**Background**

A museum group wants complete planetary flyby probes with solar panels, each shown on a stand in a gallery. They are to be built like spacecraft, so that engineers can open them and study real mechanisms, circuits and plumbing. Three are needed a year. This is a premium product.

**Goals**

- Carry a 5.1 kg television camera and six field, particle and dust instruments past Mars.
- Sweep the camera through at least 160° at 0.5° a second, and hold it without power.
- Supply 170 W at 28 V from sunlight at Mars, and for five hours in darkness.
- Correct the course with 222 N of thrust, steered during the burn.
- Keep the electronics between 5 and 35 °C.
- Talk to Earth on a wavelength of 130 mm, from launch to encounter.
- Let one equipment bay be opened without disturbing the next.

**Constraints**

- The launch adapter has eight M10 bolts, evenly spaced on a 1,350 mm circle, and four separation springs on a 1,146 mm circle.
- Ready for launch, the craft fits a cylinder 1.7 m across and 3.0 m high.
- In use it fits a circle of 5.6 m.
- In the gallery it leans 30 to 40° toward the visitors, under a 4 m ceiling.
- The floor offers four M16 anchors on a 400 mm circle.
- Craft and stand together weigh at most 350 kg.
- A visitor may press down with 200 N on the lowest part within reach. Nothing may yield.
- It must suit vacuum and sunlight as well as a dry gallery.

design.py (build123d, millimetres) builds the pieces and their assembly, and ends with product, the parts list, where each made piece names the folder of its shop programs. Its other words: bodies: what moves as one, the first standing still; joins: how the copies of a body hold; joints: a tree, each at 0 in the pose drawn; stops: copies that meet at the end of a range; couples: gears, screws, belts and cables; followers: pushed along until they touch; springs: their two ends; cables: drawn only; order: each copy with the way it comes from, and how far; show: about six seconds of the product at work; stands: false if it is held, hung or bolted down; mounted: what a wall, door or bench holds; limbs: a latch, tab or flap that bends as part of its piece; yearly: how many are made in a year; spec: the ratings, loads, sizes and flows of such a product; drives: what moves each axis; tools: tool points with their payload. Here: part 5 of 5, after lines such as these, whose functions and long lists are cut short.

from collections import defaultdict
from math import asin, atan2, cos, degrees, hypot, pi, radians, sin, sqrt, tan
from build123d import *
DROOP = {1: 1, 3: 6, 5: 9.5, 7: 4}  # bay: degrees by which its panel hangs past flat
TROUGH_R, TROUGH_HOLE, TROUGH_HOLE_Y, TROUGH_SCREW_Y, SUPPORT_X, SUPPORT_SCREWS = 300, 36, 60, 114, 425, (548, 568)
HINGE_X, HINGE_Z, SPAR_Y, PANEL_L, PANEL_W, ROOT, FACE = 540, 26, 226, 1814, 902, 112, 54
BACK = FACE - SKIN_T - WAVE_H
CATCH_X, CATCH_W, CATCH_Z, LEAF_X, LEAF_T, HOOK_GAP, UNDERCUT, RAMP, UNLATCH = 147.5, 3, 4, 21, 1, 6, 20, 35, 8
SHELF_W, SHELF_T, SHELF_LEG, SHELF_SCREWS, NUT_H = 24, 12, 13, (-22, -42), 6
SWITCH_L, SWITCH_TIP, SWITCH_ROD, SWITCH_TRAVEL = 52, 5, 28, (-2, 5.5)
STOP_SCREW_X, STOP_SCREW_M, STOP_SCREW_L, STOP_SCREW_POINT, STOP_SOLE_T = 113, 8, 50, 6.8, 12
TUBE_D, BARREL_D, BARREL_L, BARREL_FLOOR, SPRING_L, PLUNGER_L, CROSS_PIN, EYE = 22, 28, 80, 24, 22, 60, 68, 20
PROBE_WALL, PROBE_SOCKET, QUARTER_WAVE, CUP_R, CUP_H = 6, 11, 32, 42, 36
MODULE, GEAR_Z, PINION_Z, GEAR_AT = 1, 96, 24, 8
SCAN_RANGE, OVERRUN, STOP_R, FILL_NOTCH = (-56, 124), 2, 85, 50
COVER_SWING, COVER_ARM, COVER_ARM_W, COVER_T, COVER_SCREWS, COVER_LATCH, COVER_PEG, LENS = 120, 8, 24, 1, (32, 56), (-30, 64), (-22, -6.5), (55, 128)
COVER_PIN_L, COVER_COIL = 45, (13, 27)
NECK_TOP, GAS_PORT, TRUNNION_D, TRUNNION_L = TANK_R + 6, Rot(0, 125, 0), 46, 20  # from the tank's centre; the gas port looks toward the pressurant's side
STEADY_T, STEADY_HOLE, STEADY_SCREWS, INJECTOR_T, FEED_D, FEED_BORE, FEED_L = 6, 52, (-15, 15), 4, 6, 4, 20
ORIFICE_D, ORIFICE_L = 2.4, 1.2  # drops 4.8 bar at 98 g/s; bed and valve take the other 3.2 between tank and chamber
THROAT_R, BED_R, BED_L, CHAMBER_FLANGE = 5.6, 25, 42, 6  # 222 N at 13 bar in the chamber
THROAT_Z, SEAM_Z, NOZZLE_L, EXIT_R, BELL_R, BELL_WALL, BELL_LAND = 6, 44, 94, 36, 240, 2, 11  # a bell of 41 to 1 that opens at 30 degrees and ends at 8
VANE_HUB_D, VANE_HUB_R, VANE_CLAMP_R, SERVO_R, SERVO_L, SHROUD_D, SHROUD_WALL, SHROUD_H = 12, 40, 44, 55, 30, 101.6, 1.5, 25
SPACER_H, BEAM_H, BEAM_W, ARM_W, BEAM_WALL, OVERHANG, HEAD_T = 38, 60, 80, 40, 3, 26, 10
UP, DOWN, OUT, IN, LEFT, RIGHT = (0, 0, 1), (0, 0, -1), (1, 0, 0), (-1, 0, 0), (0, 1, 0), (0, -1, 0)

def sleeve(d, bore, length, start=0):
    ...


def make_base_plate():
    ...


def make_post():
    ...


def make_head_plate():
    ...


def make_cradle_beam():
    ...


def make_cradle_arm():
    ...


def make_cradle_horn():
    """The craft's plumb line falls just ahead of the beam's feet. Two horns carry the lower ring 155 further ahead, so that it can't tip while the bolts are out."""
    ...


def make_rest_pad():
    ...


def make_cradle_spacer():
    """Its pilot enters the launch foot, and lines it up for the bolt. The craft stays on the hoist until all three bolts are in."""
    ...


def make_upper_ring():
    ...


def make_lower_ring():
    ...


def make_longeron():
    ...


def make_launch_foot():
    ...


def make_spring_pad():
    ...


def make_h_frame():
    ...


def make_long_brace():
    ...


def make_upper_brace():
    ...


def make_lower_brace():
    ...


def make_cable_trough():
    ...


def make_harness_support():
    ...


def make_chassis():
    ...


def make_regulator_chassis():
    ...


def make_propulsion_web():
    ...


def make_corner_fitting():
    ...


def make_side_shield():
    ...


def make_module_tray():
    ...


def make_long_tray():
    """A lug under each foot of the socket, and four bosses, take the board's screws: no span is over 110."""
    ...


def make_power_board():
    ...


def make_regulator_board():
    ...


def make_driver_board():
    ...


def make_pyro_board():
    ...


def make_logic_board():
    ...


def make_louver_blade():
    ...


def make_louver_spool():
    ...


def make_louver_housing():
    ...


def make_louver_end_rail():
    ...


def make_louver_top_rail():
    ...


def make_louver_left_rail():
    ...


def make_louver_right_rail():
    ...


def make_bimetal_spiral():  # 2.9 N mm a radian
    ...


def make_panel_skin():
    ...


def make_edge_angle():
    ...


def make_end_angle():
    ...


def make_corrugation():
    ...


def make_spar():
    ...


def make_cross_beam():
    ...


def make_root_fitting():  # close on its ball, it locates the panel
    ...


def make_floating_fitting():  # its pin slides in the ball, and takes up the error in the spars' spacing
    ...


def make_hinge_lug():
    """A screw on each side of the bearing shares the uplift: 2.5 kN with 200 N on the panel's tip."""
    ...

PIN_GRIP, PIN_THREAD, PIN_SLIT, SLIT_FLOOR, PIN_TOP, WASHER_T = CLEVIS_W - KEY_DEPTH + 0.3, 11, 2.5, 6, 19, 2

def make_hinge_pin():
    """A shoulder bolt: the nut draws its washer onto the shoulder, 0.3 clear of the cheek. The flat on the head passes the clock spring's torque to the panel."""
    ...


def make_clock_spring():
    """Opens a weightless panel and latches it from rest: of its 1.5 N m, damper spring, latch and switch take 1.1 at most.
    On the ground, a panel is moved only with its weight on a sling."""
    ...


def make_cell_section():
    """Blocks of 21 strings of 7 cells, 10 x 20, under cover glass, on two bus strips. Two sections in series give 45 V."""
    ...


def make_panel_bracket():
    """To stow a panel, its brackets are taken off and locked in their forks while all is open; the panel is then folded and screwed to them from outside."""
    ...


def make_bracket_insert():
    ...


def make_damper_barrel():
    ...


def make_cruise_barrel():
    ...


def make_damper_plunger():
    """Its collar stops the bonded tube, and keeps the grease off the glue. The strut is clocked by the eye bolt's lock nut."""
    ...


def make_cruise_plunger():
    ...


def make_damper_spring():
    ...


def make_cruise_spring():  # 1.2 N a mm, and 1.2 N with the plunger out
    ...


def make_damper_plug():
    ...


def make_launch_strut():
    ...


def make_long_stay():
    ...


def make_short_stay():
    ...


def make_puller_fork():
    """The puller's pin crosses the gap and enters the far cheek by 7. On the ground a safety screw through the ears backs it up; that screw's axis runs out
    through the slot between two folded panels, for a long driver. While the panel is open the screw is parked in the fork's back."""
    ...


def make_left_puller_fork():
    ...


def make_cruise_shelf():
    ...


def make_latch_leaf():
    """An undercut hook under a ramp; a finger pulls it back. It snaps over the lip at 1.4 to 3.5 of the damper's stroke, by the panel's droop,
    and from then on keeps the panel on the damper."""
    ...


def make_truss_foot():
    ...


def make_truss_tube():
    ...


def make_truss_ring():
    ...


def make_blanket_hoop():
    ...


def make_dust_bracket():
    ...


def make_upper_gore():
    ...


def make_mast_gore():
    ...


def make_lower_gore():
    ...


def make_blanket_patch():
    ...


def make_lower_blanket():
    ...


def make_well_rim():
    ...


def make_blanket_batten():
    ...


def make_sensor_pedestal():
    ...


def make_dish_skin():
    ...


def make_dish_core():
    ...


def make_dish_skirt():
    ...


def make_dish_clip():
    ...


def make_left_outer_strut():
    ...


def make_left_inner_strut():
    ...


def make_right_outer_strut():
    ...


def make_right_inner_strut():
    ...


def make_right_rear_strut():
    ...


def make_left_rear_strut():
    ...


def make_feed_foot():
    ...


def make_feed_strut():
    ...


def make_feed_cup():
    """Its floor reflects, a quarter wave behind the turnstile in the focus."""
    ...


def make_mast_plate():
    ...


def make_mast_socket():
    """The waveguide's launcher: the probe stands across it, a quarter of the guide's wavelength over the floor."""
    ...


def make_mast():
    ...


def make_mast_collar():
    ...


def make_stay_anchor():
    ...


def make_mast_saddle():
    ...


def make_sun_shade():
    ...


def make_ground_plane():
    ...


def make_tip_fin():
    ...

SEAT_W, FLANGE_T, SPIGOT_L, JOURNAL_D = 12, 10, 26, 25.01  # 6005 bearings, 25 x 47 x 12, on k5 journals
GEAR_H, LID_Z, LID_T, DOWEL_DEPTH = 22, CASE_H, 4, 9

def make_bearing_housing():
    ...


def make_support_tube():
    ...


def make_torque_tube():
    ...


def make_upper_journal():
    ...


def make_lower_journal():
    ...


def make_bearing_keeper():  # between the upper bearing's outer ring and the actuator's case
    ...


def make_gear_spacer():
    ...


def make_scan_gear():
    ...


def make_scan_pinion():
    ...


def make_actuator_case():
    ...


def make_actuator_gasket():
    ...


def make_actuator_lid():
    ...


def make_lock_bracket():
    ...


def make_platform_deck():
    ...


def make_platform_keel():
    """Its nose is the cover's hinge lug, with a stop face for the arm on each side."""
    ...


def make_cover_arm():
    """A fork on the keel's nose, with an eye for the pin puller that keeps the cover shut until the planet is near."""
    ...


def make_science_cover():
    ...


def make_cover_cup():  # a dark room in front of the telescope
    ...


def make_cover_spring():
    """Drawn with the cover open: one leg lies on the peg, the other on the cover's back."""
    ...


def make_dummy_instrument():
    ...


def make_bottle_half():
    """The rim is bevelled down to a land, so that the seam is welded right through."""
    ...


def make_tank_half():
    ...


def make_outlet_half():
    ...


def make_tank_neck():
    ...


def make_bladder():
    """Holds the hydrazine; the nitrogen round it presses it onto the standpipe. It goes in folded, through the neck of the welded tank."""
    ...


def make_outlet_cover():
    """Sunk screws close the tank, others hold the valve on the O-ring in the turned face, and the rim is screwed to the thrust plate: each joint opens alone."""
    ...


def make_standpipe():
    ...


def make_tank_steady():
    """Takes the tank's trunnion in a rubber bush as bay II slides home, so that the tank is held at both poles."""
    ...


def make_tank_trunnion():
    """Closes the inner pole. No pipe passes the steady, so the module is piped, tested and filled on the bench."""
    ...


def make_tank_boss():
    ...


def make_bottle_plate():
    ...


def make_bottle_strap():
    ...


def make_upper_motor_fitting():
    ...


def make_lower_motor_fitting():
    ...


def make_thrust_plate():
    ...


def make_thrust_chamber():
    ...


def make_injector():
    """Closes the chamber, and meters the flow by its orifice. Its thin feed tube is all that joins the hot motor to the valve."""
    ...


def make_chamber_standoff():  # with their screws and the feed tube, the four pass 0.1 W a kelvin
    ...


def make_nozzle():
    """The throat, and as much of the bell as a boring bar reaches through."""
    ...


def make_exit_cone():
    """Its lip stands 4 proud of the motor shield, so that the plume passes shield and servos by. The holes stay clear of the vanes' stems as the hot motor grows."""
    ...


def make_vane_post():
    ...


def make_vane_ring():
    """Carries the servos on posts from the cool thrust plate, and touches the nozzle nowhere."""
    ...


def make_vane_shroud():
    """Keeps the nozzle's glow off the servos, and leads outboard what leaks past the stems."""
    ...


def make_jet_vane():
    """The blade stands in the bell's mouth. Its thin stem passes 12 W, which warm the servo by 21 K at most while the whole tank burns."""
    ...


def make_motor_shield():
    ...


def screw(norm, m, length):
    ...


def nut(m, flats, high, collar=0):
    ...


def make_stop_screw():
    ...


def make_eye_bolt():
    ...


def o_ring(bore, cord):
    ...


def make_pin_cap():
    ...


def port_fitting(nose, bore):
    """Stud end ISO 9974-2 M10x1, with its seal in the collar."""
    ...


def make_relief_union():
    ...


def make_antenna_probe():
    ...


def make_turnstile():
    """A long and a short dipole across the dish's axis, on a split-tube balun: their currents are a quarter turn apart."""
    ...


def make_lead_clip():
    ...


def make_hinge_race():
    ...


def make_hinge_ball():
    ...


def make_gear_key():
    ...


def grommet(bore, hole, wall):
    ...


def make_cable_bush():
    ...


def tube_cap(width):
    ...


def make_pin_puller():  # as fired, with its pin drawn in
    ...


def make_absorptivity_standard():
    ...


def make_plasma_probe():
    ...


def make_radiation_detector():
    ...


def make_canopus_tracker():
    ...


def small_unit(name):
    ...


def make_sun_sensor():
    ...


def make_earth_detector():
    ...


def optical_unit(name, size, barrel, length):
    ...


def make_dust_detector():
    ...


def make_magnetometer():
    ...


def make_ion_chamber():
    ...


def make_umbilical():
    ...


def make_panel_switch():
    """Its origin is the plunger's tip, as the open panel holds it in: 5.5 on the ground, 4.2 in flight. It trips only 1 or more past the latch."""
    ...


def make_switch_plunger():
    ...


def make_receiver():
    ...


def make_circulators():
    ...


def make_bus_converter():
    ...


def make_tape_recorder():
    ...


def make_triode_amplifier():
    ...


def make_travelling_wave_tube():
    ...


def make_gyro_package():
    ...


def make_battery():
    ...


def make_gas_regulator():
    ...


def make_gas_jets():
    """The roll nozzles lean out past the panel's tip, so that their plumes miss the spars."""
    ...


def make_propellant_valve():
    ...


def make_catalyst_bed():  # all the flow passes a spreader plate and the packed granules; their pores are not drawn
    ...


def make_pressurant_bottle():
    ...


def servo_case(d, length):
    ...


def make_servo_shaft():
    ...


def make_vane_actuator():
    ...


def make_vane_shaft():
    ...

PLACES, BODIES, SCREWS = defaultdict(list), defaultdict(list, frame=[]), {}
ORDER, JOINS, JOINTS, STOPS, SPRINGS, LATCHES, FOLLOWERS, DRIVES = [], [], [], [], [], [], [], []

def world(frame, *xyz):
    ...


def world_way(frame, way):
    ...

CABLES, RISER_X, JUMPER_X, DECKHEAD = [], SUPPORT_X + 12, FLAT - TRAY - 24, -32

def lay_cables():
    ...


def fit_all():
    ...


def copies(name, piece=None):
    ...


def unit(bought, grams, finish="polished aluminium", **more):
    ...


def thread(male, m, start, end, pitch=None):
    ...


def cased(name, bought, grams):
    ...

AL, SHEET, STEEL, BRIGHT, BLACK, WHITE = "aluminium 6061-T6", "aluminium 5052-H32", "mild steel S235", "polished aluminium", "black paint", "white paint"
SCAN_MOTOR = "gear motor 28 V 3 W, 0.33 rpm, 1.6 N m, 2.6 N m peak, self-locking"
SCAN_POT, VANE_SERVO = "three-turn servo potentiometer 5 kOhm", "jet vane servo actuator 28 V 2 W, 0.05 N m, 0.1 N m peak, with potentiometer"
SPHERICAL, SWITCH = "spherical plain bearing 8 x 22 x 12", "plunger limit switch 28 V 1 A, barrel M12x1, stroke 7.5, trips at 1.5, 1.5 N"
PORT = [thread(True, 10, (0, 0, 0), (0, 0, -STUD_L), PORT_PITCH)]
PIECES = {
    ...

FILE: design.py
    "Feed seal": {"bought": "ORING 6x1.5", "material": "EPDM rubber"},
    "Switch nut": {"bought": "ISO4035 M12x1"},
    "Stop screw": {"bought": f"ISO4026 M{STOP_SCREW_M}x{STOP_SCREW_L}"},
    "Stop nut": {"bought": f"ISO4035 M{STOP_SCREW_M}"},
    "Jet nut": {"bought": "ISO4032 M4"},
    "Brace nut": {"bought": "ISO4032 M5"},
    "Hinge nut": {"bought": "ISO7040 M5"},
    "Hinge washer": unit("thick washer DIN 7349 5.3 x 15 x 2", 2, "stainless steel"),
    "Scan bearing outer": {"bought": "BEARING 6005"},
    "Scan bearing inner": {"bought": "BEARING 6005"},
    "Gear nut": unit("shaft lock nut M20x1", 20, "steel", threads=[thread(False, 20, (0, 0, 0), (0, 0, 6), 1)]),
    "Gear key": unit("parallel key DIN 6885 A 8x7x18", 7, "steel"),
    "Grommet": unit("cable grommet 10 x 14 x 4", 1, "black rubber", material="rubber"),
    "Cable bush": unit("push-in cable grommet 11 x 14", 2, "black rubber", material="rubber"),
    "Steady bush": unit("rubber grommet 46 x 52 x 6", 6, "black rubber", material="rubber"),
    "Lead clip": unit("adhesive cable clip for cable 4", 1, "white plastic", material="PA6"),
    "Pin cap": unit("push-on retaining cap for shaft 6", 1, "stainless steel"),
    "Bladder": unit("EPDM rubber expulsion bladder 8 l for hydrazine, neck 40", 230, "black rubber", material="EPDM rubber"),
    "Trough grommet": unit("cable grommet 32 x 36 x 1", 3, "black rubber", material="rubber"),
    "Rest pad": unit("rubber pad 26 x 12 x 5", 2, "black rubber", material="rubber"),
    "Beam cap": unit("ribbed tube end cap 80 x 60", 25, "black plastic", material="LDPE"),
    "Arm cap": unit("ribbed tube end cap 60 x 40", 14, "black plastic", material="LDPE"),
    "Eye bolt": unit("eye bolt DIN 444 M8x30 with thin lock nut", 26, "steel", threads=[thread(True, 8, (0, 0, EYE), (0, 0, EYE + 10))]),
    "Tube union": unit("straight stud union ISO 9974-2 M10x1 with its seal, for tube 4, 400 bar", 20, "stainless steel", material="stainless steel 316", threads=PORT),
    "Relief union": unit("stud union ISO 9974-2 M10x1 with its seal and an open holder for a burst disc 35 bar, for tube 4", 30, "stainless steel", material="stainless steel 316", threads=PORT),
    "Fill valve": unit("nitrogen fill valve ISO 9974-2 M10x1 with its seal, cap and an open holder for a burst disc 210 bar", 24, "stainless steel", material="stainless steel 316", threads=PORT),
    "Antenna probe": unit("S-band antenna probe on a coaxial bulkhead socket M6", 10, "gold", threads=[thread(True, 6, (0, 0, 0), (0, 0, -PROBE_WALL))]),
    "Turnstile": unit("S-band turnstile antenna on a coaxial bulkhead socket M8", 30, "gold", threads=[thread(True, 8, (0, 0, 0), (0, 0, PROBE_WALL))]),
    "Hinge race": unit(SPHERICAL, 14, "steel"),
    "Hinge ball": unit(SPHERICAL, 10, "steel"),
    "Clock spring": unit("clock spring, strip 12 x 1.2, stainless, preloaded 200 degrees to 1.5 N m", 95, "stainless steel", material="stainless spring steel 301"),
    "Cover spring": unit("torsion spring, wire 1, 13 coils, stainless, preloaded to 44 N mm, 100 N mm shut", 3, "stainless steel", material="stainless spring steel 301"),
    "Bimetal spiral": unit("thermostatic bimetal spiral spring with inner tang, strip 12 x 0.25, 90 degrees from 13 to 27 C", 17, "steel", flexible=True),
    "Cell section": unit("solar cell section, 882 silicon cells 10 x 20 with cover glass and bus strips", 270, "#27477f plastic", material="glass"),
    "Dish core": unit("aluminium honeycomb core 12, formed and trimmed", 300, "aluminium"),
    "Pin puller": unit("pyrotechnic pin puller with two squibs, pin 6, stroke 16", 90, "stainless steel", threads=[thread(True, 10, (0, 0, 0), (0, 0, -11))]),
    "Scan motor": unit(SCAN_MOTOR, 380, "black paint"),
    "Scan motor shaft": unit(SCAN_MOTOR, 10, "steel"),
    "Scan potentiometer": unit(SCAN_POT, 70, "blue paint"),
    "Scan potentiometer shaft": unit(SCAN_POT, 10, "steel"),
    "Vane actuator": unit(VANE_SERVO, 80, "stainless steel"),
    "Vane shaft": unit(VANE_SERVO, 12, "steel", threads=[thread(False, 3, (VANE_CLAMP_R, 0, VANE_HUB_D / 2), (VANE_CLAMP_R, 0, 0))]),
    "Television camera": unit("vidicon television camera with telescope, 28 V 8 W", 5100),
    "Wide angle sensor": unit("wide angle planet sensor", 450, "gold"),
    "Narrow angle sensor": unit("narrow angle planet sensor", 150),
    "Canopus tracker": unit("star tracker, 28 V 2 W", 2300),
    "Sun sensor": unit("primary Sun sensor", 150, BLACK),
    "Secondary sun sensor": unit("secondary Sun sensor", 80),
    "Earth detector": unit("Earth detector, photocell sensor", 90),
    "Arming switch": unit("pyrotechnic arming switch 28 V 10 A", 180),
    "Separation timer": unit("separation timer switch", 300),
    "Inflight disconnect": unit("in-flight disconnect socket", 150),
    "Umbilical": unit("umbilical connector socket", 350),
    "Panel switch": unit(SWITCH, 35, "stainless steel", threads=[thread(True, 12, (0, 0, -SWITCH_TIP), (0, 0, -SWITCH_TIP - SWITCH_L), 1)]),
    "Switch plunger": unit(SWITCH, 4, "stainless steel"),
    "Cosmic ray telescope": unit("cosmic ray telescope sensor head", 600, "gold"),
    "Absorptivity standard": unit("absorptivity standard, four temperature sensors", 950, WHITE),
    "Plasma probe": unit("solar plasma probe sensor", 1400, WHITE),
    "Radiation detector": unit("trapped radiation sensor, four counters", 1000, "gold"),
    "Dust detector": unit("cosmic dust sensor", 950),
    "Magnetometer": unit("helium magnetometer sensor", 700, BLACK),
    "Ion chamber": unit("ion chamber sensor, 127 sphere", 1250),
    "Battery": unit("silver-zinc battery 28 V 1200 Wh, with fuse", 15000, "gold"),
    "Bus converter": unit("half-brick DC/DC converter, 18 to 75 V in, 28 V 150 W out, load sharing, cooled through its base", 110, BLACK),
    "Gas regulator": unit("nitrogen pressure regulator 170 to 1 bar", 550, "stainless steel"),
    "Gas jets": unit("cold gas jet manifold, three solenoid valves 28 V", 260, "stainless steel"),
    "Propellant valve": unit("hydrazine start and stop valve with fill port and a lapped base for an O-ring, squib fired", 800, "stainless steel"),
    "Catalyst bed": unit("hydrazine catalyst cartridge 50 x 41, packed bed behind a spreader plate", 140, "stainless steel", material="stainless steel 316"),
    "Pressurant bottle": unit("nitrogen pressurant bottle 200 bar, empty, with regulator and squib isolation valve fired open", 1500, "titanium",
                              threads=[thread(False, 4, (0, y, 0), (-8, y, 0)) for y in (-14, 14)]),
    **cased("Receiver", "S-band receiver and exciter, 28 V 12 W", 6000),
    **cased("Circulators", "S-band circulator switches and diplexer, 28 V 1 W", 2500),
    **cased("Tape recorder", "digital tape recorder 5.24 Mbit, 28 V 8 W", 7700),
    **cased("Triode amplifier", "S-band triode cavity amplifier 7 W, 28 V", 2700),
    **cased("Travelling wave tube", "S-band travelling wave tube amplifier 10 W, 28 V", 3600),
    **cased("Gyro package", "three rate gyros with electronics, 28 V 15 W", 5000),
}

fit_all()
lay_cables()
PIECES.update({name: {"bought": f"{norm} M{m}x{length}"} for name, (norm, m, length) in SCREWS.items()})

if __name__ == "__main__":
    assembly = Compound(children=[
        *copies("Lower ring", make_lower_ring()),  # Lower ring
        *copies("Longeron", make_longeron()),  # Longeron
        *copies("Launch foot", make_launch_foot()),  # Launch foot
        *copies("Spring pad", make_spring_pad()),  # Spring pad
        *copies("H frame", make_h_frame()),  # H frame
        *copies("Bearing housing", make_bearing_housing()),  # Bearing housing
        *copies("Support tube", make_support_tube()),  # Support tube
        *copies("Long brace", make_long_brace()),  # Long brace
        *copies("Upper brace", make_upper_brace()),  # Upper brace
        *copies("Lower brace", make_lower_brace()),  # Lower brace
        *copies("Brace nut", nut(5, 8, 4.7)),  # Brace nut
        *copies("Tank steady", make_tank_steady()),  # Tank steady
        *copies("Steady bush", grommet(TRUNNION_D, STEADY_HOLE, STEADY_T)),  # Steady bush
        *copies("Bottle plate", make_bottle_plate()),  # Bottle plate
        *copies("Gas regulator", make_gas_regulator()),  # Gas regulator
        *copies("Bottle half", make_bottle_half()),  # Bottle half
        *copies("Tank boss", make_tank_boss()),  # Tank boss
        *copies("O ring", o_ring(10, 2)),  # O ring
        *copies("Fill valve", port_fitting(13, 0)),  # Fill valve
        *copies("Tube union", port_fitting(10, 3)),  # Tube union
        *copies("Bottle strap", make_bottle_strap()),  # Bottle strap
        *copies("Upper ring", make_upper_ring()),  # Upper ring
        *copies("Cable trough", make_cable_trough()),  # Cable trough
        *copies("Trough grommet", grommet(32, TROUGH_HOLE, 1)),  # Trough grommet
        *copies("Lower journal", make_lower_journal()),  # Lower journal
        *copies("Scan bearing outer", sleeve(47, 32.2, SEAT_W)),  # Scan bearing outer
        *copies("Scan bearing inner", sleeve(32, 25, SEAT_W)),  # Scan bearing inner
        *copies("Torque tube", make_torque_tube()),  # Torque tube
        *copies("Upper journal", make_upper_journal()),  # Upper journal
        *copies("Torque pin", sleeve(4, 0, 8)),  # Torque pin
        *copies("Bearing keeper", make_bearing_keeper()),  # Bearing keeper
        *copies("Actuator case", make_actuator_case()),  # Actuator case
        *copies("Case dowel", sleeve(4, 0, 32)),  # Case dowel
        *copies("Lid dowel", sleeve(4, 0, 12)),  # Lid dowel
        *copies("Gear spacer", make_gear_spacer()),  # Gear spacer
        *copies("Gear key", make_gear_key()),  # Gear key
        *copies("Scan gear", make_scan_gear()),  # Scan gear
        *copies("Gear nut", nut(20, 30, 6)),  # Gear nut
        *copies("Actuator gasket", make_actuator_gasket()),  # Actuator gasket
        *copies("Actuator lid", make_actuator_lid()),  # Actuator lid
        *copies("Grommet", grommet(10.4, 14, LID_T)),  # Grommet
        *copies("Scan motor", servo_case(42, 70)),  # Scan motor
        *copies("Scan motor shaft", make_servo_shaft()),  # Scan motor shaft
        *copies("Scan pinion", make_scan_pinion()),  # Scan pinion
        *copies("Set screw", sleeve(5, 0, 6, -6)),  # Set screw
        *copies("Scan potentiometer", servo_case(34, 30)),  # Scan potentiometer
        *copies("Scan potentiometer shaft", make_servo_shaft()),  # Scan potentiometer shaft
        *copies("Lock bracket", make_lock_bracket()),  # Lock bracket
        *copies("Pin puller", make_pin_puller()),  # Pin puller
        *copies("Platform deck", make_platform_deck()),  # Platform deck
        *copies("Stop pin", sleeve(6, 0, 16)),  # Stop pin
        *copies("Platform keel", make_platform_keel()),  # Platform keel
        *copies("Dummy instrument", make_dummy_instrument()),  # Dummy instrument
        *copies("Cable bush", make_cable_bush()),  # Cable bush
        *copies("Television camera", optical_unit("Television camera", (140, 72, 100), 66, 90)),  # Television camera
        *copies("Wide angle sensor", optical_unit("Wide angle sensor", (70, 42, 46), 40, 45)),  # Wide angle sensor
        *copies("Narrow angle sensor", optical_unit("Narrow angle sensor", (60, 30, 32), 22, 60)),  # Narrow angle sensor
        *copies("Science cover", make_science_cover()),  # Science cover
        *copies("Cover arm", make_cover_arm()),  # Cover arm
        *copies("Cover cup", make_cover_cup()),  # Cover cup
        *copies("Cover pin", sleeve(6, 0, COVER_PIN_L)),  # Cover pin
        *copies("Spring peg", sleeve(4, 0, 24)),  # Spring peg
        *copies("Cover spring", make_cover_spring()),  # Cover spring
        *copies("Pin cap", make_pin_cap()),  # Pin cap
        *copies("Harness support", make_harness_support()),  # Harness support
        *copies("Chassis", make_chassis()),  # Chassis
        *copies("Module tray", make_module_tray()),  # Module tray
        *copies("Pyro board", make_pyro_board()),  # Pyro board
        *copies("Regulator board", make_regulator_board()),  # Regulator board
        *copies("Propulsion web", make_propulsion_web()),  # Propulsion web
        *copies("Corner fitting", make_corner_fitting()),  # Corner fitting
        *copies("Upper motor fitting", make_upper_motor_fitting()),  # Upper motor fitting
        *copies("Lower motor fitting", make_lower_motor_fitting()),  # Lower motor fitting
        *copies("Thrust plate", make_thrust_plate()),  # Thrust plate
        *copies("Tank half", make_tank_half()),  # Tank half
        *copies("Tank trunnion", make_tank_trunnion()),  # Tank trunnion
        *copies("Outlet half", make_outlet_half()),  # Outlet half
        *copies("Tank neck", make_tank_neck()),  # Tank neck
        *copies("Relief union", make_relief_union()),  # Relief union
        *copies("Bladder", make_bladder()),  # Bladder
        *copies("Outlet cover", make_outlet_cover()),  # Outlet cover
        *copies("Standpipe", make_standpipe()),  # Standpipe
        *copies("Pressurant bottle", make_pressurant_bottle()),  # Pressurant bottle
        *copies("Propellant valve", make_propellant_valve()),  # Propellant valve
        *copies("Feed seal", o_ring(FEED_D, 1.5)),  # Feed seal
        *copies("Chamber standoff", make_chamber_standoff()),  # Chamber standoff
        *copies("Injector", make_injector()),  # Injector
        *copies("Thrust chamber", make_thrust_chamber()),  # Thrust chamber
        *copies("Nozzle", make_nozzle()),  # Nozzle
        *copies("Exit cone", make_exit_cone()),  # Exit cone
        *copies("Vane post", make_vane_post()),  # Vane post
        *copies("Vane ring", make_vane_ring()),  # Vane ring
        *copies("Vane shroud", make_vane_shroud()),  # Vane shroud
        *copies("Catalyst bed", make_catalyst_bed()),  # Catalyst bed
        *copies("Vane actuator", make_vane_actuator()),  # Vane actuator
        *copies("Vane shaft", make_vane_shaft()),  # Vane shaft
        *copies("Jet vane", make_jet_vane()),  # Jet vane
        *copies("Vane set screw", sleeve(3, 0, 3, -3)),  # Vane set screw
        *copies("Long tray", make_long_tray()),  # Long tray
        *copies("Logic board", make_logic_board()),  # Logic board
        *copies("Driver board", make_driver_board()),  # Driver board
        *copies("Receiver", make_receiver()),  # Receiver
        *copies("Tape recorder", make_tape_recorder()),  # Tape recorder
        *copies("Circulators", make_circulators()),  # Circulators
        *copies("Triode amplifier", make_triode_amplifier()),  # Triode amplifier
        *copies("Travelling wave tube", make_travelling_wave_tube()),  # Travelling wave tube
        *copies("Gyro package", make_gyro_package()),  # Gyro package
        *copies("Regulator chassis", make_regulator_chassis()),  # Regulator chassis
        *copies("Power board", make_power_board()),  # Power board
        *copies("Bus converter", make_bus_converter()),  # Bus converter
        *copies("Battery", make_battery()),  # Battery
        *copies("Side shield", make_side_shield()),  # Side shield
        *copies("Motor shield", make_motor_shield()),  # Motor shield
        *copies("Umbilical", make_umbilical()),  # Umbilical
        *copies("Louver housing", make_louver_housing()),  # Louver housing
        *copies("Louver top rail", make_louver_top_rail()),  # Louver top rail
        *copies("Louver end rail", make_louver_end_rail()),  # Louver end rail
        *copies("Bimetal spiral", make_bimetal_spiral()),  # Bimetal spiral
        *copies("Louver spool", make_louver_spool()),  # Louver spool
        *copies("Louver blade", make_louver_blade()),  # Louver blade
        *copies("Louver left rail", make_louver_left_rail()),  # Louver left rail
        *copies("Louver right rail", make_louver_right_rail()),  # Louver right rail
        *copies("Truss ring", make_truss_ring()),  # Truss ring
        *copies("Blanket hoop", make_blanket_hoop()),  # Blanket hoop
        *copies("Dust bracket", make_dust_bracket()),  # Dust bracket
        *copies("Truss tube", make_truss_tube()),  # Truss tube
        *copies("Truss foot", make_truss_foot()),  # Truss foot
        *copies("Left outer strut", make_left_outer_strut()),  # Left outer strut
        *copies("Left inner strut", make_left_inner_strut()),  # Left inner strut
        *copies("Right outer strut", make_right_outer_strut()),  # Right outer strut
        *copies("Right inner strut", make_right_inner_strut()),  # Right inner strut
        *copies("Right rear strut", make_right_rear_strut()),  # Right rear strut
        *copies("Left rear strut", make_left_rear_strut()),  # Left rear strut
        *copies("Dish clip", make_dish_clip()),  # Dish clip
        *copies("Mast plate", make_mast_plate()),  # Mast plate
        *copies("Mast socket", make_mast_socket()),  # Mast socket
        *copies("Antenna probe", make_antenna_probe()),  # Antenna probe
        *copies("Upper gore", make_upper_gore()),  # Upper gore
        *copies("Mast gore", make_mast_gore()),  # Mast gore
        *copies("Blanket batten", make_blanket_batten()),  # Blanket batten
        *copies("Lower gore", make_lower_gore()),  # Lower gore
        *copies("Lower blanket", make_lower_blanket()),  # Lower blanket
        *copies("Blanket patch", make_blanket_patch()),  # Blanket patch
        *copies("Well rim", make_well_rim()),  # Well rim
        *copies("Absorptivity standard", make_absorptivity_standard()),  # Absorptivity standard
        *copies("Sensor pedestal", make_sensor_pedestal()),  # Sensor pedestal
        *copies("Plasma probe", make_plasma_probe()),  # Plasma probe
        *copies("Radiation detector", make_radiation_detector()),  # Radiation detector
        *copies("Canopus tracker", make_canopus_tracker()),  # Canopus tracker
        *copies("Secondary sun sensor", small_unit("Secondary sun sensor")),  # Secondary sun sensor
        *copies("Arming switch", small_unit("Arming switch")),  # Arming switch
        *copies("Separation timer", small_unit("Separation timer")),  # Separation timer
        *copies("Inflight disconnect", small_unit("Inflight disconnect")),  # Inflight disconnect
        *copies("Cosmic ray telescope", small_unit("Cosmic ray telescope")),  # Cosmic ray telescope
        *copies("Sun sensor", make_sun_sensor()),  # Sun sensor
        *copies("Earth detector", make_earth_detector()),  # Earth detector
        *copies("Dust detector", make_dust_detector()),  # Dust detector
        *copies("Mast", make_mast()),  # Mast
        *copies("Ground plane", make_ground_plane()),  # Ground plane
        *copies("Tip fin", make_tip_fin()),  # Tip fin
        *copies("Sun shade", make_sun_shade()),  # Sun shade
        *copies("Mast saddle", make_mast_saddle()),  # Mast saddle
        *copies("Chamber saddle", make_mast_saddle()),  # Chamber saddle
        *copies("Mast collar", make_mast_collar()),  # Mast collar
        *copies("Lead clip", make_lead_clip()),  # Lead clip
        *copies("Stay anchor", make_stay_anchor()),  # Stay anchor
        *copies("Damper barrel", make_damper_barrel()),  # Damper barrel
        *copies("Damper spring", make_damper_spring()),  # Damper spring
        *copies("Damper plunger", make_damper_plunger()),  # Damper plunger
        *copies("Cross pin", sleeve(4, 0, BARREL_D)),  # Cross pin
        *copies("Eye bolt", make_eye_bolt()),  # Eye bolt
        *copies("Long stay", make_long_stay()),  # Long stay
        *copies("Damper plug", make_damper_plug()),  # Damper plug
        *copies("Short stay", make_short_stay()),  # Short stay
        *copies("Dish skin", make_dish_skin()),  # Dish skin
        *copies("Dish skirt", make_dish_skirt()),  # Dish skirt
        *copies("Dish core", make_dish_core()),  # Dish core
        *copies("Feed cup", make_feed_cup()),  # Feed cup
        *copies("Feed strut", make_feed_strut()),  # Feed strut
        *copies("Feed foot", make_feed_foot()),  # Feed foot
        *copies("Turnstile", make_turnstile()),  # Turnstile
        *copies("Magnetometer", make_magnetometer()),  # Magnetometer
        *copies("Ion chamber", make_ion_chamber()),  # Ion chamber
        *copies("Launch strut", make_launch_strut()),  # Launch strut
        *copies("Puller fork", make_puller_fork()),  # Puller fork
        *copies("Left puller fork", make_left_puller_fork()),  # Left puller fork
        *copies("Safety screw", screw("ISO4762", 5, 30)),  # Safety screw
        *copies("Hinge lug", make_hinge_lug()),  # Hinge lug
        *copies("Hinge race", make_hinge_race()),  # Hinge race
        *copies("Hinge ball", make_hinge_ball()),  # Hinge ball
        *copies("Cruise barrel", make_cruise_barrel()),  # Cruise barrel
        *copies("Cruise spring", make_cruise_spring()),  # Cruise spring
        *copies("Cruise plunger", make_cruise_plunger()),  # Cruise plunger
        *copies("Latch leaf", make_latch_leaf()),  # Latch leaf
        *copies("Damper stud", sleeve(12, 0, 70, -70)),  # Damper stud
        *copies("Lock nut", nut(12, 18, NUT_H)),  # Lock nut
        *copies("Panel switch", make_panel_switch()),  # Panel switch
        *copies("Switch plunger", make_switch_plunger()),  # Switch plunger
        *copies("Cruise shelf", make_cruise_shelf()),  # Cruise shelf
        *copies("Switch nut", nut(12, 18, NUT_H)),  # Switch nut
        *copies("Panel skin", make_panel_skin()),  # Panel skin
        *copies("Corrugation", make_corrugation()),  # Corrugation
        *copies("Edge angle", make_edge_angle()),  # Edge angle
        *copies("End angle", make_end_angle()),  # End angle
        *copies("Bracket insert", make_bracket_insert()),  # Bracket insert
        *copies("Cross beam", make_cross_beam()),  # Cross beam
        *copies("Gas jets", make_gas_jets()),  # Gas jets
        *copies("Jet nut", nut(4, 7, 3.2)),  # Jet nut
        *copies("Spar", make_spar()),  # Spar
        *copies("Root fitting", make_root_fitting()),  # Root fitting

        *copies("Floating fitting", make_floating_fitting()),  # Floating fitting
        *copies("Stop screw", make_stop_screw()),  # Stop screw
        *copies("Stop nut", nut(STOP_SCREW_M, 13, 4)),  # Stop nut
        *copies("Cell section", make_cell_section()),  # Cell section
        *copies("Panel bracket", make_panel_bracket()),  # Panel bracket
        *copies("Hinge pin", make_hinge_pin()),  # Hinge pin
        *copies("Hinge washer", sleeve(15, 5.3, WASHER_T)),  # Hinge washer
        *copies("Hinge nut", nut(5, 8, 4.7, 1.5)),  # Hinge nut
        *copies("Clock spring", make_clock_spring()),  # Clock spring
        *copies("Base plate", make_base_plate()),  # Base plate
        *copies("Post", make_post()),  # Post
        *copies("Head plate", make_head_plate()),  # Head plate
        *copies("Cradle beam", make_cradle_beam()),  # Cradle beam
        *copies("Cradle arm", make_cradle_arm()),  # Cradle arm
        *copies("Cradle spacer", make_cradle_spacer()),  # Cradle spacer
        *copies("Cradle horn", make_cradle_horn()),  # Cradle horn
        *copies("Rest pad", make_rest_pad()),  # Rest pad
        *copies("Beam cap", tube_cap(BEAM_W)),  # Beam cap
        *copies("Arm cap", tube_cap(ARM_W)),  # Arm cap
        *copies("Cap screw M3x8"),  # Cap screw M3x8
        *copies("Cap screw M3x10"),  # Cap screw M3x10
        *copies("Cap screw M3x20"),  # Cap screw M3x20
        *copies("Cap screw M4x8"),  # Cap screw M4x8
        *copies("Cap screw M4x10"),  # Cap screw M4x10
        *copies("Cap screw M4x12"),  # Cap screw M4x12
        *copies("Cap screw M4x16"),  # Cap screw M4x16
        *copies("Cap screw M4x20"),  # Cap screw M4x20
        *copies("Cap screw M4x45"),  # Cap screw M4x45
        *copies("Cap screw M5x10"),  # Cap screw M5x10
        *copies("Cap screw M5x12"),  # Cap screw M5x12
        *copies("Cap screw M5x16"),  # Cap screw M5x16
        *copies("Cap screw M5x20"),  # Cap screw M5x20
        *copies("Cap screw M5x30"),  # Cap screw M5x30
        *copies("Cap screw M5x35"),  # Cap screw M5x35
        *copies("Cap screw M5x55"),  # Cap screw M5x55
        *copies("Cap screw M6x25"),  # Cap screw M6x25
        *copies("Cap screw M6x40"),  # Cap screw M6x40
        *copies("Cap screw M10x60"),  # Cap screw M10x60
        *copies("Button screw M3x5"),  # Button screw M3x5
        *copies("Button screw M3x6"),  # Button screw M3x6
        *copies("Button screw M3x8"),  # Button screw M3x8
        *copies("Button screw M3x10"),  # Button screw M3x10
        *copies("Button screw M4x6"),  # Button screw M4x6
        *copies("Button screw M4x10"),  # Button screw M4x10
        *copies("Button screw M5x25"),  # Button screw M5x25
        *copies("Button screw M6x16"),  # Button screw M6x16
        *copies("Button screw M8x20"),  # Button screw M8x20
    ])

LOUVERS = [joint["name"] for joint in JOINTS if joint["name"].startswith("louver")]
VANES = [f"jet vane {k}" for k in range(1, 5)]
product = {
    "name": "Mariner Mars 1964 planetary probe on its display post",
    "yearly": 3,
    "pieces": PIECES,
    "bodies": BODIES,
    "joins": JOINS,
    "joints": JOINTS,
    "stops": STOPS,
    "springs": SPRINGS,
    "limbs": LATCHES,
    "followers": FOLLOWERS,
    "couples": [{"follows": name, "drive": "scan", "ratio": -GEAR_Z / PINION_Z, "between": [f"Scan pinion-{k}", "Scan gear-1"]}
                for k, name in enumerate(("scan motor", "scan potentiometer"), 1)],
    "drives": DRIVES,
    "tools": [{"on": "Platform keel-1", "at": world(PLACES["Television camera"][0], 0, 0, 0), "payload_kg": 5.1}],  # the camera
    #   45 V, 1.7 A from each panel (310 W at Mars), through blocking diodes on the two power boards of bay VIII. The battery (1200 Wh, fused)
    #     takes over through diodes when the panels are dark, and is charged with 0.1 A up to 35.5 V. On each board it passes a latching relay
    #     and a switch that sheds the load under 23 V. The craft is built and stored with the relays open.
    #   The umbilical has a cable to each power board: 45 V, 2.2 A in place of the panels; the ground charger's 2 A, straight to the cells; and 24 V pulses that work the relays.
    #   28 V, 5.3 A from each of two converters, which hold it from 18 V up; each gives 10 W of heat to its pad on the chassis.
    #     A fused trunk carries it and the RS-485 pair round the trough to each bay; jumpers lead on from plug to plug.
    #   12 V, 0.8 A and 5 V, 0.1 A from each regulator board: three for the instruments (bay III), a working and a spare one for the sensors of bays IV and VII.
    #   28 V armed: reaches the pyro boards through the arming switch alone. Their relays ground the squibs until the separation timer closes.
    # Logic boards: each is a controller on the RS-485 pair, with eight sensor inputs, twelve commands and four set values
    #   bay I: 1 releases the panels; 2 frees platform and cover and times the burn
    #   bay III: 1 camera, planet sensors (through the torque tube) and scan; 2 plasma; 3 radiation; 4 dust; 5 magnetometer; 6 ion chamber and cosmic ray telescope
    #   bay IV: 1 sequencer and master of the pair; 2 umbilical; 3 in-flight disconnect; 4 panel switches; 5 absorptivity standard
    #   bay V: 1 command decoder and data encoder, on the receiver's serial lines; 2 tape recorder. Bay VI: 1 triode amplifier and circulators; 2 travelling wave tube
    #   bay VII: 1 pitch and yaw jets from the four Sun sensors; 2 roll jets and jet vanes from Canopus tracker, Earth detector and gyros
    # Motors, valves and squibs, each with a lead of its own through the trough; a driver board runs its motor until the wiper meets the set value
    #   scan motor (0.11 A, 0.3 A stalled; self-locking, no brake) and its potentiometer: the driver board of bay III
    #   four jet vane servos (0.07 A, 0.2 A stalled) and each panel's three gas valves (0.1 A): the four driver boards of bay VII
    #   squibs (8 A pulses): pyro boards 1 to 4 the pin pullers of a panel each, 6 the pressurant's valve and, a minute later, the motor's start;
    #     5 the motor's stop, from a bank that stays full through the burn, and months later the pin pullers of platform and cover
    # Radio: the exciter drives both amplifiers; the circulators put either of them, and the receiver, on the dish or the mast.
    # Nitrogen: steel lines at 170 and 21 bar, hoses at 1 bar from the regulators over the hinges to the jets.
    "cables": CABLES,
    "order": ORDER,
    "show": [{"move": {f"latch {n}": UNLATCH for n in DROOP}, "seconds": 0.1},
             {"move": {**{f"panel {n}": 90 + droop for n, droop in DROOP.items()}, "science cover": COVER_SWING}, "seconds": 1.4},
             {"move": {f"panel {n}": 0 for n in DROOP}, "seconds": 1.6},
             {"move": {f"latch {n}": 0 for n in DROOP}, "seconds": 0.1},
             {"move": {**dict.fromkeys(LOUVERS, 90), **dict.fromkeys(VANES, 25), "science cover": 0, "scan": SCAN_RANGE[0]}, "seconds": 1},
             {"move": {**dict.fromkeys(VANES, -25), "scan": SCAN_RANGE[1]}, "seconds": 1.5},
             {"move": {**dict.fromkeys(LOUVERS + VANES, 0), "scan": 0}, "seconds": 1}],
    "stands": False,
    "mounted": ["Base plate-1"],  # anchored to the floor
    "spec": {"grams": 262130 + 52000, "volts": 28, "watts": 170,
             "flows": [{"of": "hydrazine", "bar": 21, "bore": ORIFICE_D, "in": world(PLACES["Tank half"][0], 0, 0, 0), "out": world(PLACES["Catalyst bed"][0], 0, 0, 3)},
                       {"of": "exhaust gas", "bar": 13, "bore": 10, "in": world(PLACES["Catalyst bed"][0], 0, 0, BED_L + 8), "out": world(PLACES["Nozzle"][0], 0, 0, SEAM_Z)}],
             "loads": [{"in": "Tank half-1", "bar": 21}, {"in": "Bottle half-1", "bar": 170}, {"joint": "scan", "newton_metres": 10},
                       {"on": "Spar-7", "newtons": 200, "way": list(DOWN), "at": world(PLACES["Spar"][6], ROOT + PANEL_L - 10, 0, BACK)},  # someone leans on a low tip
                       {"on": "Thrust chamber-1", "newtons": 222, "way": world_way(PLACES["Nozzle"][0], DOWN), "at": world(PLACES["Nozzle"][0], 0, 0, 0)}]},
}
